Small workshops that bond flat frames by hand get uneven glue lines and keep a skilled person busy all shift. They need a benchtop glue dispensing robot with two tables, so that one operator can reload one table while the robot works over the other. It runs one eight-hour shift a day, indoors, on an ordinary bench. Glue drips and has to be wiped off. The head must not drop when the power fails. The robot takes the maker's present teaching pendant, which has a nine-pin D-sub plug.

The maker sells from a catalogue and builds light-metal machines in small batches. No single tool may cost more than 3,000 euro, and the tumbler for edges takes nothing longer than 300 mm.

| Target or limit | Value |
|---|---|
| Volume | 300 a year |
| Travel | 500 mm across, 300 mm for each table, 100 mm vertical |
| Speed | 800 mm/s level, 350 mm/s vertical |
| Load | 8 kg on each table, 5 kg on the head |
| First workpiece | flat frame, 173 x 93 mm, with a locating hole underneath; glue line 158 x 80 mm |
| Tallest workpiece | 80 mm above the table |
| Repeatability | ±0.1 mm |
| Glue | 300 ml barrel, up to 6 bar |
| Space, hoses included | 900 mm wide, 700 mm deep, 900 mm high |
| Mass | 50 kg at most, for two people to lift |
| Supply | 230 V, 350 W; filtered shop air at 7 bar |
| Safety | emergency stop to ISO 13850 |
| Making cost | 2,000 euro at most |

**Design reasoning**

**What the axes must push**

I take 3 m/s² as the working acceleration. An axis then reaches 800 mm/s in 0.8² / (2 x 3) = 107 mm, so even a 300 mm table stroke has a stretch at full speed. I estimate 11 kg moving across, with 5 kg of load on the head: 11 x 3 = 33 N, plus about 7 N of friction. A table with carriage and fixture is about 1.3 kg, so with 8 kg on it needs 9.3 x 3 = 28 N plus friction. The vertical slide is about 1.4 kg and carries 5 kg: 6.4 x (9.8 + 3) = 82 N plus friction.

**Move the tables, not the bridge**

A bridge that travels front to back over fixed tables would drag its beam, columns and X drive along with the head. That is about 19 kg, or 57 N before friction, and it would sweep over the operator's hands. I fix the bridge. The head moves across and up and down, and each table runs out to the front. There the table's rear edge is about 130 mm ahead of the barrel, which leaves room to reload.

**One belt drive, used four times**

A screw of 20 mm lead would have to turn at 2,400 rpm for 800 mm/s, where a stepper has little torque left. A 20-tooth pulley of 3 mm pitch moves 60 mm a turn and needs 800 rpm. Belts and open-loop steppers also suit the cost limit better than screws and servos.

The pulley's pitch radius is 9.55 mm. The 1.2 N m motors of X and Y therefore hold 1.2 / 0.00955 = 126 N. I rate these axes at 60 N, with 100 N peak at lower speed. Z gets a 1.9 N m motor, which holds 199 N, and is rated at 99 N. The steel-corded belt takes 290 N.

Each axis has one miniature 15 rail with two blocks, rated 4.61 kN each. With 80 N at a table's side edge, the rolling load is 80 x 96 / 15 = 512 N, or 256 N a block. On X, 63 N of slide and load at the barrel's axis acts 117 mm ahead of the rail's seat, which gives 246 N a block. Strength is ample; stiffness in roll is what a single rail gives away.

A wedge jaw clamps both belt ends to the carriage, so open-ended belt can be cut to length. Blocks, pulleys, tensioners and buffers are common to all axes, and the rails differ only in length.

**A head that stays up**

A belt does not lock itself. A spring-applied brake on the Z motor holds 2 / 0.00955 = 209 N against 63 N of weight. A counterbalance spring would match only one load, and the barrel empties as it works.

**Long pieces from nine profiles**

At 300 a year a mould for casting breaks the 3,000 euro limit. Milling the beam from solid would start with a 13.6 kg block to leave about 3.5 kg. Extrusion dies usually fit the limit, so console, side members, columns, column covers, beam, beam cover, Y bodies, Y covers and Z housing are 6063-T6 profiles. Left and right side members share a profile turned end for end, as do the columns. Rail seats are milled afterwards.

The beam has a closed box behind its rail. With 110 N at mid-span its uncut section sags about 0.003 mm. The columns matter more: at 100 N sideways the bridge sways about 0.06 mm, taking the columns as held firmly at both ends.

Short, thick pieces and the two cross bars are milled from 6061-T6 plate, or turned if they are round; flat metal pieces up to 6 mm thick are laser-cut. The tray and rear panel are folded steel. Profiles and panels too long for the tumbler get their exposed edges broken by cutter.

**Glue falls on covers, not guides**

An open slot above a rail would take every drip. Each Y carriage instead reaches out under both edges of a flat cover and rises beside it, carrying the table 9 mm above. The X carriage reaches out above and below the beam's cover in the same way, and the Z slide passes on both sides of its own.

**Square without adjustment**

Dowels set the direction of every axis, and screws only clamp. Each Y body's two dowels stand 380 mm apart, so one sits in a round hole and the other in a slot that points at it. Spacing errors then do not jam the joint.

**Dispensing and air**

A bought needle valve with a micrometer stop sits against one flank and a land in the tool plate, so its tip returns to its place after cleaning. The barrel stands above it in a split clamp. At the regulator's 7 bar the 50 mm bore pushes the cap with 0.7 x 1,963 = 1,374 N, so a threaded collar draws the barrel's flange to the cap.

Needle air is taken ahead of the regulator: the valve needs 4 bar even when thin glue needs only 0.5. Shop air alone would bring the valve to its limit of 7 bar, so a small regulator on the left column's cover, preset to 5 bar, feeds this line. A second solenoid valve vents the barrel when current is lost.

**Electrics in a drawer, leads in the bridge**

The 24 V supply, four drivers, controller and fan slide out to the rear after four screws. The leads between drawer and frame allow 360 mm of pull. Those of the mains, console and Y switches have service loops; those to the motors and the bridge start well ahead of their outlets and double back as the drawer comes out. Leads climb inside the columns, and a 30-link drag chain on the beam takes those for the head, with two air tubes.

The stop button's two contacts each release a relay, held for at least 0.2 s while the axes ramp down. From 800 mm/s that is 4 m/s², or 44 N on X before friction helps, within its 60 N.

**Assembly and service**

The frame is dowelled first, then deck and Y drives, the bridge, the Z module and chain, the dispenser, and last the drawer. A Y cover comes off by its end screws once the table is removed. Belts are tensioned by jack screws; the X screw is reached through the left column.

**Check against the brief**

- Volume: the nine dies serve 300 a year, but none is quoted yet; each price, above all the hollow beam's, has to be held against 3,000 euro.
- Travel: met, 500, 300 and 100 mm, with 2 mm more before each buffer.
- Speed: 800 and 350 mm/s by calculation; to be tested under load.
- Load: met in guides and rated force.
- Frame: met in size, with 0.5 mm of room on each side in the fixture's nest. A 4 mm pin, 2 mm proud, is there for the locating hole, whose size and place must be asked of the buyer. The glue line's left end is at x = -227; the tip reaches -234.
- Tallest workpiece: met, 96 mm between table and Z housing.
- Repeatability: to be tested. A microstep is 60 / 6,400 = 0.009 mm, but friction and belt stretch add to it.
- Glue: met, a barrel of the 300 ml size, rated 7 bar; about 285 ml fits under its follower.
- Space: met without a guard, 794 mm wide over the gauge, about 610 mm deep and 790 mm high over the hoses with the head raised.
- Mass: 45 kg estimated without a guard; to be weighed.
- Supply: the 24 V unit gives 350 W and the listed loads take about 257 W. Mains draw, and heat over a shift, to be tested. Air at 7 bar is within the fittings' 10 bar but would be right at the needle valve's limit of 7 bar, with no margin. The preset regulator in the needle's air line holds it at 5 bar, inside the valve's 4 to 7.
- Head on power failure: holding is met by calculation, 209 N against 63 N; any drop while the brake closes is to be tested.
- Pendant: the nine-pin socket takes its plug; its pin-out, supply and signals have to be compared with the board's RS-232.
- Emergency stop to ISO 13850: to be tested.
- Cost: not costed; the parts list and working hours must be priced against 2,000 euro before release. Belts, open-loop motors, shared drive pieces and profiles serve it.

The weak spots:

- With no encoders, lost steps show only at the next homing; how often to home must follow from the load tests.
- One rail per axis saves width and cost but lets a table tilt more under an edge load. The tilt with 8 kg there is still to be calculated.
- A fully loaded head hitting its buffer at full speed brings 0.5 x 11 x 0.8² = 3.5 J, and the buffer is good for 3 J. A loaded table's 0.5 x 9.3 x 0.8² = 3.0 J leaves no margin either. This stays open: X and Y need a larger buffer.
- The tip sits right of the head's middle, so the left table's outer 10 mm is out of reach.
- Safe reloading is missed. The model has no guard around the head and nothing that stops it for hands, and that cannot stay: hands reload one table while the head works beside it. The robot may be sold only with the head enclosed and stopped by any hand in a table's opening, and with each table held still while hands are over it; stopping distances, cost and the fit within the brief's space and the 5 kg left of its mass have to be worked out.

design.py (build123d, millimetres) builds the pieces and their assembly, and ends with product, the parts list, where each made piece names the folder of its shop programs. Its other words: bodies: what moves as one, the first standing still; joins: how the copies of a body hold; joints: a tree, each at 0 in the pose drawn; stops: copies that meet at the end of a range; loops: pins that close a linkage; couples: gears, screws, belts and cables; cables: drawn only; order: each copy with the way it comes from, and how far; show: about six seconds of the product at work; carries: the load of its use; yearly: how many are made in a year; spec: the ratings, loads, sizes and flows of such a product; drives: what moves each axis; tools: tool points with their payload. Part 1 of 4:

FILE: design.py
"""Benchtop glue dispensing robot: a fixed bridge with X and Z, and two tables, Y1 and Y2."""

import math
from functools import cache
from itertools import accumulate

from build123d import *


# Screws: pitch, clearance hole, counterbore and countersink by thread
PITCH = {3: 0.5, 4: 0.7, 5: 0.8, 8: 1.25}
CLEAR = {3: 3.4, 4: 4.5, 5: 5.5, 8: 9}
COUNTERBORE = {3: 6.5, 4: 8, 5: 10}
COUNTERSINK = {3: 6.72, 4: 8.96, 5: 11.2}
SINK, BUTTON_SINK = {3: 3.2, 4: 4.3, 5: 5.2}, 3  # depths of the counterbores; the last takes an M5 button head
G18, G18_PITCH = 9.73, 0.907  # pipe thread G1/8
G14, G14_PITCH = 13.16, 1.337  # pipe thread G1/4
SHEET = 1.5  # sheet covers; every bend has an inner radius of one thickness
LEAD_IN = 0.5

# Dowels, ISO 2338: each joint that sets the direction of an axis has them, pressed into one piece and sliding in the other
DOWEL_D, DOWEL_L, DOWEL_IN, DOWEL_PRESS, DOWEL_SLIP = 4, 10, 6, 3.98, 4.02
DOWEL_OUT = DOWEL_L - DOWEL_IN
DECK_DOWEL_L, DECK_DOWEL_IN = 20, 9  # from a cross bar through the deck into a Y body
DOWEL_SLOT_L = 6  # of two dowels far apart, the second slides in a slot that points at the first

# Base; y = 0 is the front edge of the deck
BASE_W, BASE_D = 650, 510
FOOT_H, FOOT_D, FOOT_DISC, FOOT_X, FOOT_Y = 20, 30, 2, 309, (40, 470)
DECK_Z, DECK_T, DECK_D = 130, 6, 492
SIDE_W, SIDE_D = 26, BASE_D - SHEET
SIDE_OUTER, SIDE_INNER, SIDE_HEAD, SIDE_SOLE = 8, 4, 14, 10  # walls of the side member
SLOT_IN, SLOT_W, SLOT_LIP, SLOT_ROOM, SLOT_DEEP = 14.5, 5.5, 2, 10, 6.5
INNER_W = BASE_W - 2 * SIDE_W
BAR_W, BAR_H, BAR_Y = 20, 30, (10, 390)  # cross bars under the deck
BAR_Z = DECK_Z - DECK_T - BAR_H / 2
BAR_SCREW_Z = (BAR_Z - 8, BAR_Z + 8)
CONSOLE_SCREW_X = (-270, -70, 70, 270)
RUNNER_Z, RUNNER_DEEP, RUNNER_PLAY = 23, 4, 0.5  # the groove in which the tray slides out to the rear
TRAY_Z = RUNNER_Z + SHEET
TRAY_FRONT, TRAY_FLANGE_W, TRAY_FRONT_H, TRAY_REAR_H = 0.5, 590, 10, 18
TRAY_SCREW_X, TRAY_SCREW_Z = (-240, -90, 90, 240), 33.5
TRAY_VENT_AT, TRAY_VENT, TRAY_VENTS, TRAY_VENT_PITCH = (0, 35), (5, 40), 30, 12
REBATE_Y, REBATE_DEEP = DECK_D - 0.5, 2 * SHEET  # room for the rear panel's flange
REAR_SCREW_X, REAR_SCREW_Z = BASE_W / 2 - SIDE_OUTER / 2, (42, 108)
DECK_EARTH_AT = (188, 345)  # under the right Y body
DUCT_D, DUCT_Y, DUCT_LOW_Z, DUCT_HIGH_Z = 24, 433, 78, 398  # cable ways into and out of the columns
DUCT_PLAY = 1  # the lower bush sits in the column and passes freely through the side member

# Console
CAP_T = 9
CONSOLE_L, CONSOLE_WALL = BASE_W - 2 * CAP_T, 3
SLOPE, SLOPE_Y, NOSE_Y, NOSE_Z, APRON_Y, APRON_Z = 32, -19, -65, 76, -46, 66
CREASE_R, NOSE_R, THROAT_R = 4, 9, 4
LIP_W, LIP_Z, LEDGE_Y, LEDGE_TOP, CONSOLE_FLOOR = 12, 102, -28, 29.5, 1.5  # inner lands for screws, and the floor
CAP_SCREWS = ((-6, 122), (-58, 87), (-39, 25.5))
BEAD_D = 10
KEY_DOWN, BUTTON_X, STOP_X = 25, (-115, 108, 158, 258), 208  # KEY_DOWN: down the slope from its crease
BUTTON_HOLE, STOP_HOLE = 19.2, 16.2
PANEL_Z, SOCKET_X, ROCKER_X = 42, -222, 218
PANEL_T, PANEL_H = 1.5, 14  # a thin band in the apron, so that a D-sub plug seats fully
CONSOLE_EARTH_AT = (250, LEDGE_Y, 26)
SOCKET_CUT, SOCKET_R, SOCKET_SCREWS = (20, 11.5), 2, 25  # D-sub, shell size E
ROCKER_CUT, RELIEF_D = (28.7, 22), 3.2

# Bridge
COLUMN_Y, COLUMN_D, COLUMN_Z, COLUMN_TOP = 390, 90, 30, 473
COLUMN_T, COLUMN_WEB, COLUMN_FLANGE, SHELL_T, SHELL_WALL = 17, 6, 10, 8, 3
COLUMN_GROOVES = {402: 1.6, 436: 0.8, 470: 1.6}  # place and width
COLUMN_SCREWS = [(y, z) for y in (408, 460) for z in (48, 108)]
COLUMN_DOWELS = [(426, z) for z in (40, 112)]
SHELL_SCREW_Y, SHELL_SCREW_Z = (COLUMN_Y + COLUMN_FLANGE / 2, COLUMN_Y + COLUMN_D - COLUMN_FLANGE / 2), (60, 240, 424)
SHELL_X = BASE_W / 2 + COLUMN_T
BRIDGE_W = 2 * (SHELL_X + SHELL_T)
SHELL_MID = SHELL_X + SHELL_T / 2
BEAM_Z, BEAM_H, BEAM_FRONT, BEAM_BACK = 424, 96, 399, COLUMN_Y + COLUMN_D
BEAM_TOP, BEAM_BOTTOM = BEAM_Z + BEAM_H / 2, BEAM_Z - BEAM_H / 2
BEAM_FLANGE, BEAM_WALL, BEAM_REAR = 5, 8, 4
BEAM_SCREW_Z = (BEAM_BOTTOM + BEAM_WALL / 2, BEAM_TOP - BEAM_WALL / 2)
BEAM_SCREWS = [(y, z) for y in (429, 462) for z in BEAM_SCREW_Z]
BEAM_DOWELS = [(446, z) for z in BEAM_SCREW_Z]
BEAM_SLOT_AT, BEAM_SLOT = (-299, 432.6), (16, 24.5)
HATCH_X, HATCH_DEEP, LID_X, LID_SCREW_X = 262, 4.5, 250, (256, 304)  # the X motor's hatch
FASCIA_H, FASCIA_T, FASCIA_BEVEL, FASCIA_EDGE, FASCIA_SCREW_Z = 78, 6, 12.5, 4, (409, 439)

# The drive that all four axes share
# Its coordinates: u along the rail from the idler's end, v across toward the belt, w out of the rail's seat.
FLOOR_BACK, FLOOR_TOP, SEAT_PLAY = -6, 0.5, 0.1
RAIL_W, RAIL_H, RAIL_WAIST, RAIL_PITCH, RAIL_END, RAIL_SINK, RAIL_SPARE = 15, 10, 12.6, 40, 25, 4.5, 110  # miniature rail 15
BLOCK_L, BLOCK_STEEL, BLOCK_W, BLOCK_TOP, BLOCK_GAP, BLOCK_HOLES, BLOCK_U = 42.1, 26.7, 32, 16, 4, (20, 25), 21.5
CARRIAGE_L, CARRIAGE_TOP, CARRIAGE_START, OVERRUN = 92, 22, 55, 2  # OVERRUN: from each end of the travel to its buffer
RIB_W, NOSE_T, RECESS, RECESS_U, RECESS_V, RECESS_R = 4, 3, 2, 22, (17, 43), 6.2  # under a carriage; the recess passes over the pulley
BELT_V, BELT_W, BELT_WIDE, BELT_PITCH, TEETH = 30, 9.5, 9, 3, 20  # HTD 3M
BELT_BACK, BELT_LAND, BELT_TOOTH = 0.8, 0.38, 1.15
PITCH_R = TEETH * BELT_PITCH / (2 * math.pi)
PULLEY_HUB, PULLEY_HUB_L, PULLEY_FACE, PULLEY_FLANGE_D, FLANGE_T, PULLEY_GROOVE = 16, 7.5, 10, 22, 0.5, (2, 1.25)
WHEEL_L = PULLEY_FACE + 2 * FLANGE_T
MOTOR_S, MOTOR_BOLTS, MOTOR_PILOT, MOTOR_FRONT, MOTOR_REAR = 56.4, 47.14, 38.1, 5, 14  # NEMA 23
MOTOR_L, Z_MOTOR_L, BRAKE_L, SHAFT_D, SHAFT_L, SHAFT_FLAT = 56, 76, 30, 8, 21, 3.5
MOTOR_PLUG, PILOT_BORE = (16, 10, 8), 38.2
PULLEY_W = FLOOR_BACK + SHAFT_L - WHEEL_L - PULLEY_HUB_L  # the pulley is set flush with the shaft's end
IDLER_U, IDLER_L, IDLER_HUB_D, IDLER_PLAY, PIN_D, PIN_L, PIN_HOLE = -7, 12, 7, 0.1, 5, 18, 4.98
SOLE_TOP, FORK_UNDER, FORK_TOP = BELT_W - (IDLER_L + IDLER_PLAY) / 2, BELT_W + (IDLER_L + IDLER_PLAY) / 2, FLOOR_TOP + PIN_L
ARM_U, ARM_V, ARM_TOP, ARM_SLOT_L, FORK_V = (-17, -2), -7, 7.5, 7.5, (11.5, 18)
SOLE_U, SOLE_V, SOLE_RELIEF = 19.5, ((RAIL_W + SEAT_PLAY) / 2, 36), 8.4
JACK_W, JACK_L, JACK_ACCESS = 4, 16, 4.5
RIB_V = BELT_V - PITCH_R - BELT_BACK  # the rib that the belt's back lies on
WEDGE, WEDGE_V, WEDGE_OUT, RIB_LEAD = 30, 29, 37, 1  # the slope that the jaw rides up on: its angle, root and outer face
JAW_L, JAW_W, JAW_BACK, JAW_SQUEEZE, JAW_GROOVE, JAW_GROOVE_DEEP = 42, (4.5, 15.2), 34, 0.2, 2, 1.1
JAW_FACE = RIB_V + BELT_BACK + BELT_LAND - JAW_SQUEEZE
JAW_SCREW_U, JAW_SCREW_V, JAW_SCREW_HOLE = 13, 25.5, 3.8  # the hole lets the jaw close
BUFFER_V, BUFFER_W, BUFFER_D, BUFFER_L, BUFFER_DISC = -15.5, 13.5, 15, 20, 1.5
STOP_T, STOP_FOOT, STOP_TOE = 6, (11, 5.5), (22, 3.3)  # the stop block: its upright, and the ends and tops of its foot and toe
STOP_SCREWS = ((5.5, 0, STOP_FOOT[1]), (16, 0, STOP_TOE[1]))
FLAG_L, FLAG_T, FLAG_FOOT, FLAG_DROP, FLAG_HOLE_V, FLAG_HOLE_U = 24, 1, 10.5, 8.5, 7, 7
SENSOR_HOLE_U, SENSOR_HOLE_V, SENSOR_END, SENSOR_LEAD_U = 6.5, 3.5, 12, 24
LEAD_D, BUSH_WALL, BUSH_RIM = 9, 1, 0.8  # holes for small leads, and their bushes


class Drive:
    """One axis: its travel, how far along it the carriage stands, its belt and the place of its home flag."""

    def __init__(self, travel, stands, belt_teeth, flag_u, flag_v, home_high=False):
        self.travel, self.stands, self.belt_teeth, self.flag_u, self.flag_v = travel, stands, belt_teeth, flag_u, flag_v
        self.rail_l = travel + RAIL_SPARE
        self.rail_holes = [(u, 0) for u in range(RAIL_END, self.rail_l, RAIL_PITCH)]
        self.carriage_u = CARRIAGE_START + stands
        self.span = (belt_teeth - TEETH) * BELT_PITCH / 2
        self.motor_u = IDLER_U + self.span
        self.motor_holes = [(self.motor_u + i * MOTOR_BOLTS / 2, BELT_V + k * MOTOR_BOLTS / 2) for i in (-1, 1) for k in (-1, 1)]
        self.belt_phase = (self.carriage_u - IDLER_U + BELT_PITCH / 2) % BELT_PITCH
        self.ends = [-stands - OVERRUN, travel - stands + OVERRUN]
        self.stops = [Pos(self.carriage_u + end + k * (CARRIAGE_L / 2 + BUFFER_L), BUFFER_V) * Rot(0, 0, 90 + 90 * k) for k, end in zip((-1, 1), self.ends)]
        edge = FLAG_L / 2 - 2
        self.sensor_u = CARRIAGE_START + flag_u + (travel + edge if home_high else -edge)
        self.sensor_holes = [(self.sensor_u + SENSOR_HOLE_U, flag_v + k * SENSOR_HOLE_V) for k in (-1, 1)]
        self.flag_holes = [(flag_u + k * FLAG_HOLE_U, flag_v + FLAG_HOLE_V) for k in (-1, 1)]
        self.lead_hole = (self.sensor_u + SENSOR_LEAD_U, flag_v)


Y_DRIVE = Drive(travel=300, stands=0, belt_teeth=306, flag_u=0, flag_v=-32.5)
X_DRIVE = Drive(travel=500, stands=229, belt_teeth=424, flag_u=0, flag_v=48)
Z_DRIVE = Drive(travel=100, stands=29, belt_teeth=159, flag_u=-23, flag_v=48, home_high=True)
ARM_SCREW, SOLE_SCREW = (sum(ARM_U) / 2, 7), (12, BELT_V)
BLOCK_SCREWS = [(b * BLOCK_U + i * BLOCK_HOLES[0] / 2, k * BLOCK_HOLES[1] / 2) for b in (-1, 1) for i in (-1, 1) for k in (-1, 1)]
JAW_SCREWS = [(k * JAW_SCREW_U, JAW_SCREW_V) for k in (-1, 1)]

# Y modules, tables and fixtures
Y_X, Y_RAIL_Y, Y_W, Y_L, Y_TOP, Y_END_T = 148, 23, 118, 480, 25, 3
Y_U = (Y_END_T - Y_RAIL_Y, Y_L - Y_END_T - Y_RAIL_Y)
Y_RIB_V, Y_RIB_W, Y_RIB_TOP, Y_RIB_SCREW_W, Y_LIP = 45, 8, 6.7, 2.7, (2, 3)
IDLER_ROOM = 1  # beside and under the idler's flange, where it passes the rib
Y_RELIEF_W = BELT_W - WHEEL_L / 2 - IDLER_ROOM
Y_COVER_T, Y_SKIRT_T, Y_SKIRT_W, Y_BEAD, Y_BEAD_SCREW, Y_END_SLOT = 2, 5, 12.5, 7.5, (55, 20.5), 2.5
Y_MOUNT_V = 30
Y_MOUNTS = [(y - Y_RAIL_Y, k * Y_MOUNT_V) for y in BAR_Y for k in (-1, 1)]
DECK_DOWEL, DECK_SLOT_Y, DECK_SLOT_X, DECK_FREE = [(k * Y_X, y) for k in (-1, 1) for y in BAR_Y]  # how the deck takes each dowel
Y_DOWEL_U, Y_SLOT_U = (y - Y_RAIL_Y for y in BAR_Y)
Y_LEG, Y_LEG_W, Y_WING_V, Y_WING_W, Y_CHEEK, Y_CHEEK_TOP = (44, 50.5), 8, 50, (4, 11.5), (60, 70), 34
DECK_HOLE, DECK_LEAD_D, MOTOR_WINDOW = 6.6, 10, 61
TABLE_W, TABLE_D, TABLE_T, TABLE_CORNER = 192, 112, 10, 2
TABLE_SCREWS = [(i * sum(Y_CHEEK) / 2, k * 28) for i in (-1, 1) for k in (-1, 1)]
TABLE_DOWELS = [(i * sum(Y_CHEEK) / 2, 0) for i in (-1, 1)]
TABLE_GRID, TABLE_GRID_PITCH = (5, 3), (39, 42)
FIXTURE_W, FIXTURE_D, FIXTURE_T, FIXTURE_CORNER = 190, 110, 10, 2
NEST_W, NEST_D, NEST_DEEP, WELL_DEEP, FINGER_W, NEST_R = 174, 94, 3, 5.5, 22, 2.2
WELL = ((-83, -38), (-35, -38), (-35, -35), (83, -35), (83, -10), (70, -10), (70, 30), (9, 30), (9, 35), (-35, 35), (-35, 30), (-83, 30))
FIXTURE_SCREWS = [(i * TABLE_GRID_PITCH[0], k * TABLE_GRID_PITCH[1]) for i in (-1, 1) for k in (-1, 1)]
FIXTURE_DOWELS = {5: (-21, -42), DOWEL_D: (21, 42)}  # two sizes, so that the fixture goes on one way only
FIXTURE_SLIP, FIXTURE_TIGHT = 0.05, 0.05  # its holes over a sliding dowel and under a pressed one
NEST_PIN, NEST_PIN_L, NEST_PIN_PROUD, NEST_RELIEF = (78, 22), 8, 2, 6
WELL_HOLE, WELL_HOLE_D = (76, -25), 2.5

# X carriage and Z module
X_RAIL = (-305, 414, 405)
X_CHEEKS, X_CHEEK_L, X_CHEEK_TOP, X_CHEEK_SCREW_U, X_CHEEK_DOWEL_U, X_OFFSET = ((-31, -21), (59, 69)), 80, 44, (-28, 18), -12, 15
X_CHEEK_SCREWS = [(u, sum(cheek) / 2) for cheek in X_CHEEKS for u in X_CHEEK_SCREW_U]
X_CHEEK_DOWELS = [(X_CHEEK_DOWEL_U, sum(cheek) / 2) for cheek in X_CHEEKS]
HEAD_X = X_RAIL[0] + X_DRIVE.carriage_u - X_OFFSET
Z_BACK_Y = X_RAIL[1] - X_CHEEK_TOP
Z_MID_V, Z_RAIL_Z = 17, 330
Z_W, Z_WALL, Z_WALL_TOP, Z_BOTTOM, Z_TOP, Z_END_T = 96, 6, 15, 276, 568, 8
Z_U = (Z_BOTTOM + Z_END_T - Z_RAIL_Z, Z_TOP - Z_END_T - Z_RAIL_Z)
Z_MOUNTS, Z_DOWELS = ([(X_RAIL[2] + v - Z_RAIL_Z, Z_MID_V - X_OFFSET - u) for u, v in places] for places in (X_CHEEK_SCREWS, X_CHEEK_DOWELS))
Z_END_SCREWS = [(k * (Z_W - Z_WALL) / 2, w) for k in (-1, 1) for w in (-1, 10)]
Z_COVER_W, Z_COVER_BACK, Z_COVER_T, Z_COVER_OVER, Z_COVER_SCREW = 77, 23, 3, 2, 15.5
Z_CHEEK, Z_CHEEK_TOP = (42, 54), 28
HOOD_FRONT, HOOD_BACK, HOOD_BOTTOM, HOOD_SKIRT, HOOD_SCREW_X, HOOD_SCREW_W = 347, 486, 492, 506, 20, 10

# Tool plate; x from its middle, z from the middle of the Z carriage
PLATE_W, PLATE_H, PLATE_T, PLATE_TOP, PLATE_R = 110, 200, 8, 66, 5
PLATE_Y = Z_BACK_Y + FLOOR_BACK - Z_CHEEK_TOP - PLATE_T
SLIDE_Z = Z_RAIL_Z + Z_DRIVE.carriage_u
PLATE_SCREW_X, PLATE_SCREW_PITCH = 47, 35
PLATE_ROW_Z, PLATE_ROW_PITCH, PLATE_ROW = -73, 20, 5
VALVE_X, VALVE_Z, VALVE_SCREW_X = 31, -128.5, 6.5
VALVE_SEAT, VALVE_PLAY, VALVE_SEAT_R, VALVE_LAND = 1.5, 0.4, 2.2, (10, 8)  # the groove that takes the valve, and the land that sets its height
BARREL_D, BARREL_BORE, BARREL_OUT = 54, 50, 31  # BARREL_OUT: from the plate to the barrel's axis
CLAMP_W, CLAMP_H, CLAMP_GAP, CLAMP_EAR, CLAMP_SHOULDER, CLAMP_NOSE, CLAMP_SCREW_X, SADDLE_SCREW_X = 79, 20, 1, 10.5, 28, 20.5, 34, 25

# Barrel and cap; z from the barrel's mouth
MOUTH_Z, BARREL_FLANGE, BARREL_SHOULDER, BARREL_NECK_D, BARREL_NECK, BARREL_END = 199, (58, 3), -168, 19, -182.5, -193.5
CAP_THREAD, CAP_PITCH = 60, 1.5
COLLAR_D, COLLAR_Z, COLLAR_BORE, COLLAR_RELIEF = 63, (-7, 16), 54.4, (60.4, 2)
CAP_D, CAP_Z, CAP_NECK_D, SPIGOT_D, SPIGOT_L, CAP_HOLLOW = 61, (19, 27), 57.6, 49.8, 10, (40, 17)
SEAL_BORE, SEAL_CORD, SEAL_ROOT, SEAL_GROOVE, SEAL_Z = 45, 2.5, 46.2, 3.4, -5  # the cord is squeezed by 24%
SEAL_FITTED = (SEAL_ROOT + BARREL_BORE) / 2 - SEAL_CORD  # its bore as it sits, stretched, midway between the groove's root and the barrel
FOLLOWER_Z = -26
FITTING_L, COLLET_L, COLLET_WALL, COLLET_BITE = 15.5, 3, 0.8, 0.3

# Needle valve; z from its two screws
VALVE_S, VALVE_BLOCK_H, CYLINDER_Z, CYLINDER_BORE = 21, 25, (29.5, 73), 16
AIR_PORT_Z, GLUE_PORT_Z, ELBOW_LEAN = (37, 62), -7, 35
PISTON_Z, NEEDLE_D, NEEDLE_LIFT, SEAT_Z, TIP_Z = (43, 50), 3, 1, -24, -70.5
VALVE_ROOF, VALVE_POSTS, VALVE_LOCK = 69, 14, (6, 69)  # VALVE_LOCK: the screw that locks the micrometer
PACKING_Z, PACKING_CORD, PACKING_ROOM = 7, 1.5, (5.5, 2.1)

# Air preparation and drag chain
REGULATOR_AT, REGULATOR_NECK, REGULATOR_SHOULDER, REGULATOR_PORT, REGULATOR_LEAN = (-384.5, 430, 430), 30, 23, 20, 20
GAUGE_SEAT, SPARE_PORT = 21, (15, 20)
TEE_BRANCH, TEE_REACH, TEE_L = 12, 19, 30  # the tee in the regulator's inlet
LINE_AT = (REGULATOR_AT[1] + REGULATOR_PORT + TEE_BRANCH, REGULATOR_AT[2])  # where the needle's air enters the bridge
LINE_REGULATOR_T, LINE_SCREWS = 14, [(LINE_AT[0] - 9, LINE_AT[1] + k * 8) for k in (-1, 1)]  # the needle's own regulator, over that hole
BRACKET_T, BRACKET_W, BRACKET_H, BRACKET_SCREW_Z = 3, 40, 20, 466
BRACKET_SCREW_Y = (REGULATOR_AT[1] - 13, REGULATOR_AT[1] + 13)
UNION_AT, UNION_WAY, UNION_L = (-326, 414, 498), (30, 2, -14), 34
HOSE_D, HOSE_BORE, HOSE_IN, PILOT_HOSE_D = 6, 4, 12, 4
CHAIN_Y, CHAIN_W, CHAIN_H, CHAIN_PITCH, CHAIN_SIDE, CHAIN_BAR = 428, 40, 17, 22, 4, 2.5
CHAIN_PIN, CHAIN_PLAY, CHAIN_HORN, CHAIN_TURN = 6, 0.1, 4, 34  # CHAIN_TURN: how far a link folds on its neighbour
CHAIN_LINKS, CHAIN_LYING, CHAIN_BEND = 30, 13, 6  # links in all, those that never leave the beam, and those in the bend
CHAIN_START, CHAIN_END_Z, CHAIN_FOOT_L, CHAIN_FOOT_H, CHAIN_HEAD_L = -258, 557.5, 26, 11.5, 12
CHAIN_Z, CHAIN_TO = BEAM_TOP + CHAIN_H / 2, HEAD_X + Z_W / 2 + CHAIN_HEAD_L
CHAIN_FOOT_SCREWS = [(CHAIN_START - 17, CHAIN_Y + k * 4.5) for k in (-1, 1)]
CHAIN_EAR, CHAIN_WINDOW = 24.5, (32, 12)
SOLENOID_AT, SOLENOID_SCREWS, SOLENOID_LEAD, SOLENOID_AIR = (-27, 544), ((-10, -6), (10, 6)), (38, 538), (38, 522)  # on the hood's back
VENT_AT, VENT_SCREWS, VENT_LEAD = (30, 506), ((-18, 0), (10, 0)), (19, 522)  # the valve that vents the barrel

# Electrics on the tray and the rear panel
SUPPLY_AT, SUPPLY, SUPPLY_HOLES, SUPPLY_STEP, SUPPLY_PITCH = (160, 135), (215, 115, 30), (150, 50), 17, 9.5
DRIVER_X, DRIVER_Y, DRIVER, DRIVER_HOLES, DRIVER_FLANGE = {"Z": -215, "Y1": -80, "Y2": 60, "X": 200}, 305, (118, 75.5, 34), 111, 3
DRIVER_PORTS, DRIVER_PLUG, DRIVER_PORT_Z = {"step": -27, "power": 10, "motor": 32}, 11, 12
BOARD_AT, BOARD, BOARD_HOLE_PITCH, BOARD_HOLE, STANDOFF_L = (-130, 135), (250, 110, 1.6), (120, 100), 3.2, 10
BOARD_Z, SOCKET_SEAT = RUNNER_Z + STANDOFF_L, 3  # SOCKET_SEAT: the contacts in the board's sockets, over its face
BOARD_HOLES = [(i * BOARD_HOLE_PITCH[0], k * BOARD_HOLE_PITCH[1] / 2) for i in (-1, 0, 1) for k in (-1, 1)]
BOARD_PLUGS = {
    "supply": (107, 46), "X power": (58, 46), "Y2 power": (45, 46), "Y1 power": (32, 46), "Z power": (19, 46),
    "X step": (-20, 46), "Y2 step": (-46, 46), "Y1 step": (-72, 46), "Z step": (-98, 46),
    "Z home": (-117, 18), "X home": (-117, 3), "Y1 home": (-117, -12), "Y2 home": (-117, -27),
    "pendant": (-103, -47), "start 1": (-87, -47), "purge": (-75, -47), "homing": (-63, -47), "start 2": (-51, -47),
    "brake": (-22, -47), "solenoid": (18, -47), "vent": (36, -47), "stop": (82, -47), "fan": (105, -47),
}
LOOP_Y = BAR_Y[1] - 25  # the leads between frame and tray are tied at the rear cross bar
EARTH_AT, REAR_EARTH_AT, EARTH_STUD_L, TAG_T, LOCK_WASHER_T = (262, 440), (180, 72), 16, 0.8, 0.9
INLET_AT, INLET_CUT, INLET_SCREWS = (235, 72), (27.5, 32), 40  # IEC 60320 C14
FAN_AT, FAN_S, FAN_T, FAN_HOLES, FAN_BORE, GRILLE_SLOT, GRILLE_PITCH = (-20, 72), 60, 25, 50, 57, 4, 7
CLINCH_HOLE = {3: 4.2, 4: 5.4}

EAST, WEST, BACK, FRONT, UP, DOWN = (1, 0, 0), (-1, 0, 0), (0, 1, 0), (0, -1, 0), (0, 0, 1), (0, 0, -1)
ABOVE, BELOW = (Align.CENTER, Align.CENTER, Align.MIN), (Align.CENTER, Align.CENTER, Align.MAX)


# Features


def facing(point, way=UP, across=None):
    """A place whose z points along way."""
    return Plane(point, across or (BACK if abs(way[0]) > 0.5 else EAST), way).location


def on(way, points):
    """Places on a face that looks along way."""
    return Locations(*[facing(point, way) for point in points])


def level(points, z):
    return [(x, y, z) for x, y in points]


def grid(width, depth, about=(0, 0)):
    return [(about[0] + i * width / 2, about[1] + k * depth / 2) for i in (-1, 1) for k in (-1, 1)]


def block(x, y, z, mode=Mode.ADD):
    """A box between two values of each coordinate."""
    with Locations((sum(x) / 2, sum(y) / 2, sum(z) / 2)):
        Box(abs(x[1] - x[0]), abs(y[1] - y[0]), abs(z[1] - z[0]), mode=mode)


def patch(x, y, mode=Mode.ADD, r=0):
    """A rectangle between two values of each coordinate."""
    with Locations((sum(x) / 2, sum(y) / 2)):
        size = abs(x[1] - x[0]), abs(y[1] - y[0])
        RectangleRounded(*size, r, mode=mode) if r else Rectangle(*size, mode=mode)


def outline(points, radii=None):
    """A face through the points, with the corners rounded that radii names by their number."""
    face = Face(Wire.make_polygon([(x, y, 0) for x, y in points]))
    for k, r in (radii or {}).items():
        face = face.fillet_2d(r, [face.vertices().sort_by_distance((*points[k], 0))[0]])
    return face if face.normal_at().Z > 0 else -face


def rod(d, z0, z1, mode=Mode.ADD):
    with Locations((0, 0, (z0 + z1) / 2)):
        Cylinder(d / 2, abs(z1 - z0), mode=mode)


def hexagon(flats, z0, z1, mode=Mode.ADD):
    with BuildSketch(Plane.XY.offset(z0)) as shape:
        RegularPolygon(flats / 2, 6, major_radius=False)
    extrude(shape.sketch, z1 - z0, mode=mode)


def turned(points, mode=Mode.ADD):
    """A solid of revolution about z from (diameter, z) points."""
    revolve(Plane.XZ * outline([(d / 2, z) for d, z in points]), Axis.Z, mode=mode)


def drilled(d, depth):
    Cylinder(d / 2, depth, align=BELOW, mode=Mode.SUBTRACT)


def tapped(m, depth):
    """A blind thread, with its core hole three pitches deeper."""
    drilled(m, depth)
    drilled(m - PITCH[m], depth + 3 * PITCH[m])


def reamed(d, depth):
    """A blind hole for a dowel that goes in so deep, with its drilled core."""
    drilled(d, depth + 0.5)
    drilled(round(d - 0.2, 1), depth + 2)


def dowel_slot(place, turn=0):
    """It holds a dowel across, and leaves it free along its length."""
    with BuildSketch() as slot:
        with Locations(place):
            SlotOverall(DOWEL_SLOT_L, DOWEL_SLIP, rotation=turn)
    return slot.sketch


def counterbored(m, depth, sink=None):
    drilled(CLEAR[m], depth)
    drilled(COUNTERBORE[m], sink or SINK[m])


def chamfered(d, mouth):
    Cone(d / 2, mouth / 2, (mouth - d) / 2, align=BELOW, mode=Mode.SUBTRACT)


def countersunk(m, depth):
    drilled(CLEAR[m], depth)
    chamfered(CLEAR[m], COUNTERSINK[m])


def angle(long, high, t):
    """The section of a sheet bent once: its outer corner at the origin, its legs along +x and +y."""
    return outline([(0, 0), (long, 0), (long, t), (t, t), (t, high), (0, high)], {0: 2 * t, 3: t})


def left_hand(piece):
    with BuildPart() as mirrored:
        mirror(piece, Plane.YZ)
    return mirrored.part


def key_place(x):
    """A place on the console's slope, z out of it."""
    s, c = math.sin(math.radians(SLOPE)), math.cos(math.radians(SLOPE))
    return facing((x, SLOPE_Y - KEY_DOWN * c, DECK_Z - KEY_DOWN * s), (0, -s, c))


def y_frame(side):
    return facing((side * Y_X, Y_RAIL_Y, DECK_Z - FLOOR_BACK), UP, BACK)


def spot(frame, *point):
    return tuple(round(c, 3) for c in (frame * Pos(*point)).position)


X_FRAME = facing(X_RAIL, FRONT, EAST)
Z_FRAME = facing((HEAD_X + Z_MID_V, Z_BACK_Y + FLOOR_BACK, Z_RAIL_Z), FRONT, UP)
JACK_AT = spot(X_FRAME, 0, 0, JACK_W)[1:]
Y_MOUNT_X = [i * Y_X + k * Y_MOUNT_V for i in (-1, 1) for k in (-1, 1)]


# Base


def console_outline():
    nose_top = DECK_Z - (SLOPE_Y - NOSE_Y) * math.tan(math.radians(SLOPE))
    corners = [(0, DECK_Z), (SLOPE_Y, DECK_Z), (NOSE_Y, nose_top), (NOSE_Y, NOSE_Z), (APRON_Y, APRON_Z), (APRON_Y, FOOT_H), (0, FOOT_H)]
    return outline(corners, {1: CREASE_R, 2: NOSE_R, 3: NOSE_R, 4: THROAT_R})


def console_section():
    with BuildSketch() as section:
        add(console_outline())
        offset(console_outline(), -CONSOLE_WALL, mode=Mode.SUBTRACT)
        patch((APRON_Y + CONSOLE_WALL, 0), (FOOT_H, APRON_Z - 10), Mode.SUBTRACT)
        patch((APRON_Y + PANEL_T, 0), (PANEL_Z - PANEL_H / 2, PANEL_Z + PANEL_H / 2), Mode.SUBTRACT)
        patch((-LIP_W, 0), (FOOT_H, LIP_Z), Mode.SUBTRACT)
        patch((-LIP_W, 0), (LIP_Z, DECK_Z))
        patch((APRON_Y, LEDGE_Y), (FOOT_H, LEDGE_TOP))
        patch((LEDGE_Y, 0), (FOOT_H, FOOT_H + CONSOLE_FLOOR))
        with Locations(CAP_SCREWS[1]):
            Circle(BEAD_D / 2)
    return section.sketch


def apron_opening(x, size, r=0):
    with BuildSketch(Plane.XZ.offset(-APRON_Y)) as opening:
        patch((x - size[0] / 2, x + size[0] / 2), (PANEL_Z - size[1] / 2, PANEL_Z + size[1] / 2), r=r)
    return opening.sketch


ROCKER_RELIEFS = [(x, APRON_Y, z) for x, z in grid(ROCKER_CUT[0] - 2, ROCKER_CUT[1] - 2, (ROCKER_X, PANEL_Z))]


def make_console():
    with BuildPart() as console:
        extrude(Plane.YZ * console_section(), CONSOLE_L / 2, both=True)
        with Locations(*[key_place(x) for x in BUTTON_X]):
            drilled(BUTTON_HOLE, CONSOLE_WALL + 1)
        with Locations(key_place(STOP_X)):
            drilled(STOP_HOLE, CONSOLE_WALL + 1)
        for opening in (apron_opening(SOCKET_X, SOCKET_CUT, SOCKET_R), apron_opening(ROCKER_X, ROCKER_CUT)):
            extrude(opening, -CONSOLE_WALL, mode=Mode.SUBTRACT)
        with on(FRONT, ROCKER_RELIEFS):
            drilled(RELIEF_D, CONSOLE_WALL)  # corner reliefs under the rocker's rim
        with on(FRONT, [(SOCKET_X + k * SOCKET_SCREWS / 2, APRON_Y, PANEL_Z) for k in (-1, 1)]):
            drilled(CLEAR[3], CONSOLE_WALL)
        with on(BACK, [(x, 0, BAR_Z) for x in CONSOLE_SCREW_X]):
            drilled(5, LIP_W)
        with on(BACK, [CONSOLE_EARTH_AT]):
            tapped(4, 7.5)
        for side in (-1, 1):
            with on((side, 0, 0), [(side * CONSOLE_L / 2, y, z) for y, z in CAP_SCREWS]):
                tapped(4, 9)
    return console.part


def make_right_console_cap():
    with BuildPart() as cap:
        extrude(Plane.YZ * console_outline(), CAP_T)
        with on(EAST, [(CAP_T, y, z) for y, z in CAP_SCREWS]):
            countersunk(4, CAP_T)
    return cap.part


def make_left_console_cap():
    return left_hand(make_right_console_cap())


def side_section():
    """Across the right side member; x = 0 is its outer face."""
    with BuildSketch() as section:
        patch((-SIDE_W, 0), (FOOT_H, DECK_Z), r=0.5)
        patch((SIDE_INNER - SIDE_W, -SIDE_OUTER), (FOOT_H + SIDE_SOLE, DECK_Z - SIDE_HEAD), Mode.SUBTRACT, r=1)
        patch((-SIDE_W, RUNNER_DEEP - SIDE_W), (RUNNER_Z, TRAY_Z + RUNNER_PLAY), Mode.SUBTRACT)
        patch((-SLOT_IN - SLOT_W / 2, -SLOT_IN + SLOT_W / 2), (DECK_Z - SLOT_LIP, DECK_Z), Mode.SUBTRACT)
        patch((-SLOT_IN - SLOT_ROOM / 2, -SLOT_IN + SLOT_ROOM / 2), (DECK_Z - SLOT_DEEP, DECK_Z - SLOT_LIP), Mode.SUBTRACT, r=0.5)
    return section.sketch


def make_right_side_member():
    with BuildPart() as member:
        extrude(Plane.XZ * side_section(), -SIDE_D)
        block((-SIDE_W, 0), (REBATE_Y, SIDE_D), (DECK_Z - REBATE_DEEP, DECK_Z), Mode.SUBTRACT)
        with on(EAST, [(0, y, z) for y in BAR_Y for z in BAR_SCREW_Z]):
            drilled(CLEAR[5], SIDE_W)
            drilled(COUNTERBORE[5], SIDE_W - SIDE_INNER)
        with on(EAST, [(0, y, BAR_Z) for y in BAR_Y]):
            drilled(DOWEL_SLIP, SIDE_W)
        with on(EAST, [(0, y, z) for y, z in COLUMN_SCREWS]):
            drilled(5, SIDE_OUTER)
        with on(EAST, [(0, y, z) for y, z in COLUMN_DOWELS]):
            drilled(DOWEL_PRESS, SIDE_OUTER)
        with on(EAST, [(0, DUCT_Y, DUCT_LOW_Z)]):
            drilled(DUCT_D + DUCT_PLAY, SIDE_W)
        with on(DOWN, [(FOOT_X - BASE_W / 2, y, FOOT_H) for y in FOOT_Y]):
            drilled(8, SIDE_SOLE)
        with on(BACK, [(REAR_SCREW_X - BASE_W / 2, SIDE_D, z) for z in REAR_SCREW_Z]):
            tapped(4, 9)
    return member.part


def make_left_side_member():
    return left_hand(make_right_side_member())


def make_cross_bar():
    with BuildPart() as bar:
        Box(INNER_W, BAR_W, BAR_H)
        with on(UP, [(x, 0, BAR_H / 2) for x in Y_MOUNT_X]):
            tapped(5, 13)
        with on(UP, [(k * Y_X, 0, BAR_H / 2) for k in (-1, 1)]):
            reamed(DOWEL_PRESS, DECK_DOWEL_IN)
        with on(BACK, [(x, BAR_W / 2, 0) for x in CONSOLE_SCREW_X]):
            drilled(CLEAR[5], BAR_W)
        for side in (-1, 1):
            with on((side, 0, 0), [(side * INNER_W / 2, 0, z - BAR_Z) for z in BAR_SCREW_Z]):
                tapped(5, 14)
            with on((side, 0, 0), [(side * INNER_W / 2, 0, 0)]):
                reamed(DOWEL_PRESS, DOWEL_IN)
    return bar.part


def deck_blank():
    with BuildPart() as deck:
        with BuildSketch():
            patch((0.3 - INNER_W / 2, INNER_W / 2 - 0.3), (0.3, DECK_D - 0.3))
            with Locations(*[(x, y) for x in Y_MOUNT_X for y in BAR_Y], DECK_FREE):
                Circle(DECK_HOLE / 2, mode=Mode.SUBTRACT)
            for side in (-1, 1):
                x, y, _ = spot(y_frame(side), Y_DRIVE.motor_u, BELT_V, 0)
                patch((x - MOTOR_WINDOW / 2, x + MOTOR_WINDOW / 2), (y - MOTOR_WINDOW / 2, y + MOTOR_WINDOW / 2), Mode.SUBTRACT, r=3)
                with Locations(spot(y_frame(side), *Y_DRIVE.lead_hole, 0)[:2]):
                    Circle(DECK_LEAD_D / 2, mode=Mode.SUBTRACT)
        extrude(amount=DECK_T)
    return deck.part


DECK_SLOTS = {DECK_SLOT_X: 0, DECK_SLOT_Y: 90}  # place and direction


def make_deck():
    """One dowel in a round hole and two in slots keep the base square; the fourth passes freely."""
    with BuildPart() as deck:
        add(deck_blank())
        with Locations((*DECK_DOWEL, DECK_T)):
            drilled(DOWEL_SLIP, DECK_T)
        for place, turn in DECK_SLOTS.items():
            extrude(dowel_slot(place, turn), DECK_T, mode=Mode.SUBTRACT)
        with Locations((*DECK_EARTH_AT, DECK_T)):
            drilled(4, DECK_T)
    return deck.part


FEET = [(k * FOOT_X, y) for k in (-1, 1) for y in FOOT_Y]
TRAY_SCREWS = [(x, TRAY_SCREW_Z) for x in TRAY_SCREW_X]
DRIVER_SCREWS = [(x + k * DRIVER_HOLES / 2, DRIVER_Y) for x in DRIVER_X.values() for k in (-1, 1)]
STANDOFFS = [(BOARD_AT[0] + x, BOARD_AT[1] + y) for x, y in BOARD_HOLES]


def make_tray():
    """A drawer: its sides run in the side members' grooves, and its rear flange carries the rear panel."""
    half, front, rear = INNER_W / 2 + RUNNER_DEEP - RUNNER_PLAY, TRAY_FRONT + 4 * SHEET, SIDE_D - 4 * SHEET
    with BuildPart() as tray:
        with BuildSketch():
            patch((-half, half), (front, rear), r=2)
            holes = {CLEAR[4]: grid(*SUPPLY_HOLES, SUPPLY_AT), 4: [EARTH_AT], CLINCH_HOLE[4]: DRIVER_SCREWS, CLINCH_HOLE[3]: STANDOFFS}
            for d, places in holes.items():
                with Locations(*places):
                    Circle(d / 2, mode=Mode.SUBTRACT)
            with Locations(TRAY_VENT_AT), GridLocations(TRAY_VENT_PITCH, 0, TRAY_VENTS, 1):
                SlotOverall(TRAY_VENT[1], TRAY_VENT[0], rotation=90, mode=Mode.SUBTRACT)
        extrude(amount=SHEET)
        extrude(Plane((0, TRAY_FRONT, 0), BACK, EAST) * angle(4 * SHEET, TRAY_FRONT_H, SHEET), TRAY_FLANGE_W / 2, both=True)
        extrude(Plane((0, SIDE_D, 0), FRONT, WEST) * angle(4 * SHEET, TRAY_REAR_H, SHEET), TRAY_FLANGE_W / 2, both=True)
        with on(BACK, [(x, SIDE_D, z - RUNNER_Z) for x, z in TRAY_SCREWS]):
            drilled(CLINCH_HOLE[4], SHEET)
    return tray.part


REAR_SCREWS = [(k * REAR_SCREW_X, z) for k in (-1, 1) for z in REAR_SCREW_Z]
INLET_HOLES = [(INLET_AT[0] + k * INLET_SCREWS / 2, INLET_AT[1]) for k in (-1, 1)]


def make_rear_panel():
    """Its outer face lies on y = 0; its flange closes the deck's rear edge."""
    with BuildPart() as panel:
        section = Plane((0, 0, DECK_Z), FRONT, EAST) * angle(BASE_D - DECK_D, DECK_Z - FOOT_H, SHEET)
        extrude(section, BASE_W / 2, both=True)
        with BuildSketch(Plane.XZ):
            with Locations(*REAR_SCREWS, *TRAY_SCREWS, *grid(FAN_HOLES, FAN_HOLES, FAN_AT)):
                Circle(CLEAR[4] / 2)
            with Locations(*INLET_HOLES):
                Circle(CLEAR[3] / 2)
            with Locations(REAR_EARTH_AT):
                Circle(4 / 2)
            with Locations(INLET_AT):
                RectangleRounded(*INLET_CUT, 1.5)
            for k in range(-3, 4):
                with Locations((FAN_AT[0], FAN_AT[1] + k * GRILLE_PITCH)):
                    SlotOverall(round(2 * math.sqrt((FAN_BORE / 2) ** 2 - (k * GRILLE_PITCH) ** 2)) - 2, GRILLE_SLOT)
        extrude(amount=SHEET, mode=Mode.SUBTRACT)
    return panel.part


# Bridge


def column_section():
    """Across the right column; x = 0 is the face that lies on the base."""
    with BuildSketch() as section:
        patch((0, COLUMN_T), (COLUMN_Y, BEAM_BACK), r=0.6)
        patch((COLUMN_WEB, COLUMN_T + 2), (COLUMN_Y + COLUMN_FLANGE, BEAM_BACK - COLUMN_FLANGE), Mode.SUBTRACT, r=1)
        for y, wide in COLUMN_GROOVES.items():
            with Locations((0, y)):
                Circle(wide / 2, mode=Mode.SUBTRACT)
    return section.sketch


def make_right_column():
    with BuildPart() as column:
        extrude(Plane.XY.offset(COLUMN_Z) * column_section(), COLUMN_TOP - COLUMN_Z)
        with on(EAST, [(COLUMN_WEB, y, z) for y, z in COLUMN_SCREWS + BEAM_SCREWS]):
            drilled(CLEAR[5], COLUMN_WEB)
        with on(EAST, [(COLUMN_WEB, y, z) for y, z in COLUMN_DOWELS + BEAM_DOWELS]):
            drilled(DOWEL_SLIP, COLUMN_WEB)
        with on(EAST, [(COLUMN_WEB, DUCT_Y, z) for z in (DUCT_LOW_Z, DUCT_HIGH_Z)]):
            drilled(DUCT_D, COLUMN_WEB)
        with on(EAST, [(COLUMN_T, y, z) for y in SHELL_SCREW_Y for z in SHELL_SCREW_Z]):
            tapped(4, 9)
    return column.part


def make_left_column():
    with BuildPart() as column:
        mirror(make_right_column(), Plane.YZ)
        with on(WEST, [(-COLUMN_WEB, *JACK_AT)]):
            drilled(JACK_ACCESS, COLUMN_WEB)  # for the key that tensions the X belt
        with on(WEST, [(-COLUMN_WEB, *LINE_AT)]):
            drilled(LEAD_D, COLUMN_WEB)
    return column.part


def shell_section():
    with BuildSketch() as section:
        patch((0, SHELL_T), (COLUMN_Y, BEAM_BACK), r=0.6)
        patch((-2, SHELL_T - SHELL_WALL), (COLUMN_Y + COLUMN_FLANGE, BEAM_BACK - COLUMN_FLANGE), Mode.SUBTRACT, r=1)
    return section.sketch


def make_right_column_cover():
    with BuildPart() as cover:
        extrude(Plane.XY.offset(COLUMN_Z) * shell_section(), COLUMN_TOP - COLUMN_Z)
        with on(EAST, [(SHELL_T, y, z) for y in SHELL_SCREW_Y for z in SHELL_SCREW_Z]):
            counterbored(4, SHELL_T)
        with on(FRONT, [(SHELL_T / 2, COLUMN_Y, z) for z in FASCIA_SCREW_Z]):
            tapped(4, 7.5)
        with on(UP, [(SHELL_T / 2, y, COLUMN_TOP) for y in SHELL_SCREW_Y]):
            tapped(3, 8)
    return cover.part


def make_left_column_cover():
    with BuildPart() as cover:
        mirror(make_right_column_cover(), Plane.YZ)
        with on(WEST, [(-SHELL_T, y, BRACKET_SCREW_Z) for y in BRACKET_SCREW_Y]):
            drilled(CLEAR[4], SHELL_WALL)
        with on(WEST, [(-SHELL_T, *JACK_AT)]):
            drilled(JACK_ACCESS, SHELL_WALL)
        with on(WEST, [(-SHELL_T, *LINE_AT)]):
            drilled(LEAD_D, SHELL_WALL)
        with on(WEST, [(-SHELL_T, y, z) for y, z in LINE_SCREWS]):
            drilled(CLEAR[3], SHELL_WALL)
    return cover.part


def make_column_cap():
    with BuildPart() as cap:
        with BuildSketch():
            patch((-COLUMN_T - SHELL_T / 2, SHELL_T / 2), (-COLUMN_D / 2, COLUMN_D / 2), r=1)
            with GridLocations(0, COLUMN_D - COLUMN_FLANGE, 1, 2):
                Circle(CLEAR[3] / 2, mode=Mode.SUBTRACT)
        extrude(amount=SHEET)
    return cap.part


def machine_floor(drive, frame=Location()):
    """The rail's seat and the holes of a drive, in the floor of its housing."""
    with Locations(frame):
        with Locations((drive.rail_l / 2, 0, 0)):
            Box(drive.rail_l, RAIL_W + SEAT_PLAY, FLOOR_TOP, align=ABOVE, mode=Mode.SUBTRACT)
        with Locations((0, 0, 0), (drive.rail_l, 0, 0)):
            Cylinder((RAIL_W + SEAT_PLAY) / 2, FLOOR_TOP, align=ABOVE, mode=Mode.SUBTRACT)
        with Locations(*level(drive.rail_holes + drive.sensor_holes, FLOOR_TOP)):
            drilled(3, FLOOR_TOP - FLOOR_BACK)
        with Locations(*drive.stops), Locations(*[(u, v, FLOOR_TOP) for u, v, _ in STOP_SCREWS]):
            drilled(4, FLOOR_TOP - FLOOR_BACK)
        with Locations(*level(drive.motor_holes + [ARM_SCREW, SOLE_SCREW], FLOOR_TOP)):
            drilled(4, FLOOR_TOP - FLOOR_BACK)
        with Locations((*drive.lead_hole, FLOOR_TOP)):
            drilled(LEAD_D, FLOOR_TOP - FLOOR_BACK)
        with Locations((drive.motor_u, BELT_V, Y_RIB_TOP)):
            drilled(PILOT_BORE, Y_RIB_TOP - FLOOR_BACK)


def beam_section():
    web = X_RAIL[1] - FLOOR_TOP, X_RAIL[1] - FLOOR_BACK
    with BuildSketch() as section:
        patch((BEAM_FRONT, BEAM_BACK), (BEAM_BOTTOM, BEAM_TOP), r=1)
        patch((BEAM_FRONT - 2, web[0]), (BEAM_BOTTOM + BEAM_FLANGE, BEAM_TOP - BEAM_FLANGE), Mode.SUBTRACT, r=0.5)
        patch((web[1], BEAM_BACK - BEAM_REAR), (BEAM_BOTTOM + BEAM_WALL, BEAM_TOP - BEAM_WALL), Mode.SUBTRACT, r=0.5)
    return section.sketch


def beam_hatch():
    with BuildSketch(Plane.XZ.offset(-BEAM_BACK)) as hatch:
        patch((HATCH_X, BASE_W / 2 + 10), (BEAM_BOTTOM + BEAM_WALL, BEAM_TOP - BEAM_WALL), r=5.5)
    return hatch.sketch


def beam_slot():
    with BuildSketch(Plane.XY.offset(BEAM_TOP)) as slot:
        with Locations(BEAM_SLOT_AT):
            RectangleRounded(*BEAM_SLOT, 3.5)
    return slot.sketch


def make_beam():
    with BuildPart() as beam:
        extrude(Plane.YZ * beam_section(), BASE_W / 2, both=True)
        machine_floor(X_DRIVE, X_FRAME)
        extrude(beam_hatch(), HATCH_DEEP, mode=Mode.SUBTRACT)
        extrude(beam_slot(), -BEAM_WALL, mode=Mode.SUBTRACT)
        with on(UP, level(CHAIN_FOOT_SCREWS, BEAM_TOP)):
            drilled(3, BEAM_WALL)
        with on(BACK, [(x, BEAM_BACK, z) for x in LID_SCREW_X for z in BEAM_SCREW_Z]):
            tapped(4, 8)
        for side in (-1, 1):
            with on((side, 0, 0), [(side * BASE_W / 2, y, z) for y, z in BEAM_SCREWS]):
                tapped(5, 11.5)
            with on((side, 0, 0), [(side * BASE_W / 2, y, z) for y, z in BEAM_DOWELS]):
                reamed(DOWEL_PRESS, DOWEL_IN)
    return beam.part

def fascia_section():
    low, high = BEAM_Z - FASCIA_H / 2, BEAM_Z + FASCIA_H / 2
    front, edge = COLUMN_Y - FASCIA_T, COLUMN_Y - FASCIA_EDGE
    return outline([(COLUMN_Y, low), (COLUMN_Y, high), (edge, high), (front, high - FASCIA_BEVEL), (front, low + FASCIA_BEVEL), (edge, low)], {2: 0.6, 5: 0.6})


FASCIA_SCREWS = [(k * SHELL_MID, COLUMN_Y - FASCIA_T, z) for k in (-1, 1) for z in FASCIA_SCREW_Z]


def make_beam_cover():
    with BuildPart() as cover:
        extrude(Plane.YZ * fascia_section(), BRIDGE_W / 2, both=True)
        with on(FRONT, FASCIA_SCREWS):
            drilled(CLEAR[4], FASCIA_T)
    return cover.part


def make_motor_lid():
    with BuildPart() as lid:
        with BuildSketch():
            patch((LID_X, BASE_W / 2 - 0.5), (-BEAM_H / 2, BEAM_H / 2), r=2)
            with Locations(*[(x, z - BEAM_Z) for x in LID_SCREW_X for z in BEAM_SCREW_Z]):
                Circle(CLEAR[4] / 2, mode=Mode.SUBTRACT)
            with Locations(((HATCH_X + BASE_W / 2) / 2, 0)), GridLocations(0, 10, 1, 7):
                SlotOverall(40, GRILLE_SLOT, mode=Mode.SUBTRACT)
        extrude(amount=SHEET)
    return lid.part


def folded_bracket():
    """Its outer corner lies at the origin; the shelf runs along +x."""
    reach = -BRIDGE_W / 2 - REGULATOR_AT[0]
    with BuildPart() as bracket:
        extrude(Plane.XZ * angle(reach, BRACKET_H, BRACKET_T), BRACKET_W / 2, both=True)
        with Locations((reach, 0, 0)):
            rod(BRACKET_W, 0, BRACKET_T)
            rod(REGULATOR_NECK + 0.5, 0, BRACKET_T, Mode.SUBTRACT)
    return bracket.part


def make_regulator_bracket():
    with BuildPart() as bracket:
        add(folded_bracket())
        with on(WEST, [(0, y - REGULATOR_AT[1], BRACKET_SCREW_Z - REGULATOR_AT[2] - REGULATOR_SHOULDER) for y in BRACKET_SCREW_Y]):
            drilled(CLEAR[4], BRACKET_T)
    return bracket.part


# Pieces of every drive


def make_stop_block():
    """The buffer is screwed to its face at x = 0; the guide block passes over its toe."""
    across = -BUFFER_D / 2, BUFFER_D / 2
    with BuildPart() as stop:
        block((-STOP_T, 0), across, (FLOOR_TOP, BUFFER_W + BUFFER_D / 2))
        for end, top in (STOP_FOOT, STOP_TOE):
            block((0, end), across, (FLOOR_TOP, top))
        with Locations(*STOP_SCREWS):
            countersunk(4, STOP_FOOT[1])
        with on(EAST, [(0, 0, BUFFER_W)]):
            drilled(4, STOP_T)
    return stop.part


def tensioner_outline():
    corners = [(ARM_U[0], ARM_V), (ARM_U[1], ARM_V), (ARM_U[1], SOLE_V[0]), (SOLE_U, SOLE_V[0]), (SOLE_U, SOLE_V[1]), (ARM_U[0], SOLE_V[1])]
    with BuildSketch() as plan:
        add(outline(corners, dict.fromkeys((0, 1, 3, 4, 5), 2)))
        with Locations((ARM_U[1] + SOLE_RELIEF / 2, SOLE_V[0])):
            Circle(SOLE_RELIEF / 2, mode=Mode.SUBTRACT)
    return plan.sketch


def make_tensioner():
    """A fork that holds the idler's pin at both ends. A jack screw pushes it off the rail's end, two screws clamp it, and its sole runs along the rail's flank."""
    with BuildPart() as tensioner:
        extrude(Plane.XY.offset(FLOOR_TOP) * tensioner_outline(), FORK_TOP - FLOOR_TOP)
        block((ARM_U[1], SOLE_U), (ARM_V, SOLE_V[1]), (SOLE_TOP, FORK_TOP), Mode.SUBTRACT)
        block(ARM_U, (ARM_V, FORK_V[0]), (ARM_TOP, FORK_TOP), Mode.SUBTRACT)
        block(ARM_U, (FORK_V[1], SOLE_V[1]), (SOLE_TOP, FORK_UNDER), Mode.SUBTRACT)
        with Locations((IDLER_U, BELT_V, FORK_TOP)):
            drilled(PIN_HOLE, PIN_L)
        with BuildSketch(Plane.XY.offset(FLOOR_TOP)) as slots:
            with Locations(ARM_SCREW, SOLE_SCREW):
                SlotOverall(ARM_SLOT_L, CLEAR[4])
        extrude(slots.sketch, ARM_TOP, mode=Mode.SUBTRACT)
        with on(WEST, [(ARM_U[0], 0, JACK_W)]):
            drilled(3, ARM_U[1] - ARM_U[0])
    return tensioner.part


JAW_GROOVES = [(k + 0.5) * BELT_PITCH - JAW_L / 2 for k in range(JAW_L // BELT_PITCH)]


def wedge_v(w):
    """Where the carriage's slope lies at the height w."""
    return WEDGE_V + (BLOCK_TOP - w) * math.tan(math.radians(WEDGE))


def make_belt_jaw():
    """A wedge whose grooves take both ends of the belt. Its two screws draw it up the carriage's slope, which squeezes the belt against the rib."""
    low, high = JAW_W
    knee = BLOCK_TOP - (JAW_BACK - WEDGE_V) / math.tan(math.radians(WEDGE))
    with BuildPart() as jaw:
        extrude(Plane.YZ * outline([(JAW_FACE, low), (JAW_BACK, low), (JAW_BACK, knee), (wedge_v(high), high), (JAW_FACE, high)]), JAW_L / 2, both=True)
        with BuildSketch(Plane.XY.offset(low)):
            with Locations(*[(u, JAW_FACE) for u in JAW_GROOVES]):
                SlotOverall(2 * JAW_GROOVE_DEEP, JAW_GROOVE, rotation=90)
        extrude(amount=high - low, mode=Mode.SUBTRACT)
        with Locations(*level(JAW_SCREWS, high)):
            drilled(3, high - low)
    return jaw.part


def make_home_flag():
    """Its foot lies under z = 0 and its blade hangs in the plane y = 0."""
    with BuildPart() as flag:
        section = Plane((0, -FLAG_T / 2, 0), BACK, WEST) * angle(FLAG_FOOT + FLAG_T / 2, FLAG_DROP, FLAG_T)
        extrude(section, FLAG_L / 2, both=True)
        with Locations((0, FLAG_HOLE_V, 0)), GridLocations(2 * FLAG_HOLE_U, 0, 2, 1):
            drilled(CLEAR[3], FLAG_T)
    return flag.part


def carriage_lugs():
    """What hangs under a carriage: a nose for each buffer, and the lug that takes the belt."""
    with BuildSketch() as lugs:
        with Locations((0, BUFFER_V)), GridLocations(CARRIAGE_L - NOSE_T, 0, 2, 1):
            Rectangle(NOSE_T, BUFFER_D)
        patch((-JAW_L / 2, JAW_L / 2), (BLOCK_W / 2, WEDGE_OUT))
    return lugs.sketch


def pulley_recess():
    with BuildSketch() as recess:
        patch((RECESS_U, CARRIAGE_L / 2 + 2 * RECESS_R), RECESS_V, r=RECESS_R)
    return recess.sketch


CARRIAGE_DOWELS = {
    "X": level(X_CHEEK_DOWELS, X_CHEEK_TOP),
    "Y": [(y, x, Y_CHEEK_TOP) for x, y in TABLE_DOWELS],
    "Z": [(0, Z_MID_V + k * PLATE_SCREW_X, Z_CHEEK_TOP) for k in (-1, 1)],
}


def machine_carriage(drive):
    """The underside and the holes that all carriages share. The guide blocks lie against one flank of the rib, the belt's back against the other."""
    lead, foot = RIB_LEAD * math.tan(math.radians(WEDGE)), RIB_W + RIB_LEAD
    groove = [(RIB_V - lead, RIB_W), (wedge_v(RIB_W), RIB_W), (WEDGE_V, BLOCK_TOP), (RIB_V, BLOCK_TOP), (RIB_V, foot)]
    lead_in = [(BLOCK_W / 2, RIB_W), (BLOCK_W / 2 + lead, RIB_W), (BLOCK_W / 2, foot)]
    extrude(Plane.XY.offset(RIB_W) * carriage_lugs(), BLOCK_TOP - RIB_W)
    for section in (groove, lead_in):
        extrude(Plane.YZ * outline(section), JAW_L / 2, both=True, mode=Mode.SUBTRACT)
    extrude(Plane.XY.offset(BLOCK_TOP) * pulley_recess(), RECESS, mode=Mode.SUBTRACT)
    with Locations(*level(BLOCK_SCREWS + JAW_SCREWS, CARRIAGE_TOP)):
        counterbored(3, CARRIAGE_TOP - BLOCK_TOP)
    with Locations(*level(JAW_SCREWS, CARRIAGE_TOP)):
        drilled(JAW_SCREW_HOLE, CARRIAGE_TOP - BLOCK_TOP)
    with Locations(*level(drive.flag_holes, CARRIAGE_TOP)):
        drilled(3, CARRIAGE_TOP - BLOCK_TOP)


# Y modules


def y_body_section():
    with BuildSketch() as section:
        patch((-Y_W / 2, Y_W / 2), (FLOOR_BACK, FLOOR_TOP))
        for side in (-1, 1):
            patch((side * (Y_RIB_V - Y_RIB_W / 2), side * (Y_RIB_V + Y_RIB_W / 2)), (FLOOR_BACK, Y_RIB_TOP), r=1.5)
            patch((side * (Y_W / 2 - Y_LIP[0]), side * Y_W / 2), (FLOOR_BACK + 1, Y_LIP[1]), r=0.5)
    return section.sketch


def idler_relief():
    """The rib is cut back round the idler, over the tensioner's whole travel."""
    with BuildSketch(Plane.XY.offset(Y_RELIEF_W)) as relief:
        with Locations((IDLER_U, BELT_V)):
            SlotCenterToCenter(ARM_SLOT_L - CLEAR[4], PULLEY_FLANGE_D + 2 * IDLER_ROOM)
    return relief.sketch


def make_y_body():
    with BuildPart() as body:
        extrude(Plane.YZ.offset(Y_U[0]) * y_body_section(), Y_U[1] - Y_U[0])
        machine_floor(Y_DRIVE)
        extrude(idler_relief(), Y_RIB_TOP - Y_RELIEF_W, mode=Mode.SUBTRACT)
        with Locations(*level(Y_MOUNTS, FLOOR_TOP)):
            counterbored(5, FLOOR_TOP - FLOOR_BACK, BUTTON_SINK)
        with Locations((Y_DOWEL_U, 0, FLOOR_TOP)):
            drilled(DOWEL_SLIP, FLOOR_TOP - FLOOR_BACK)
        extrude(dowel_slot((Y_SLOT_U, 0)), FLOOR_BACK, mode=Mode.SUBTRACT)
        for u, way in zip(Y_U, (WEST, EAST)):
            with on(way, [(u, k * Y_RIB_V, Y_RIB_SCREW_W) for k in (-1, 1)]):
                tapped(4, 8.5)
    return body.part
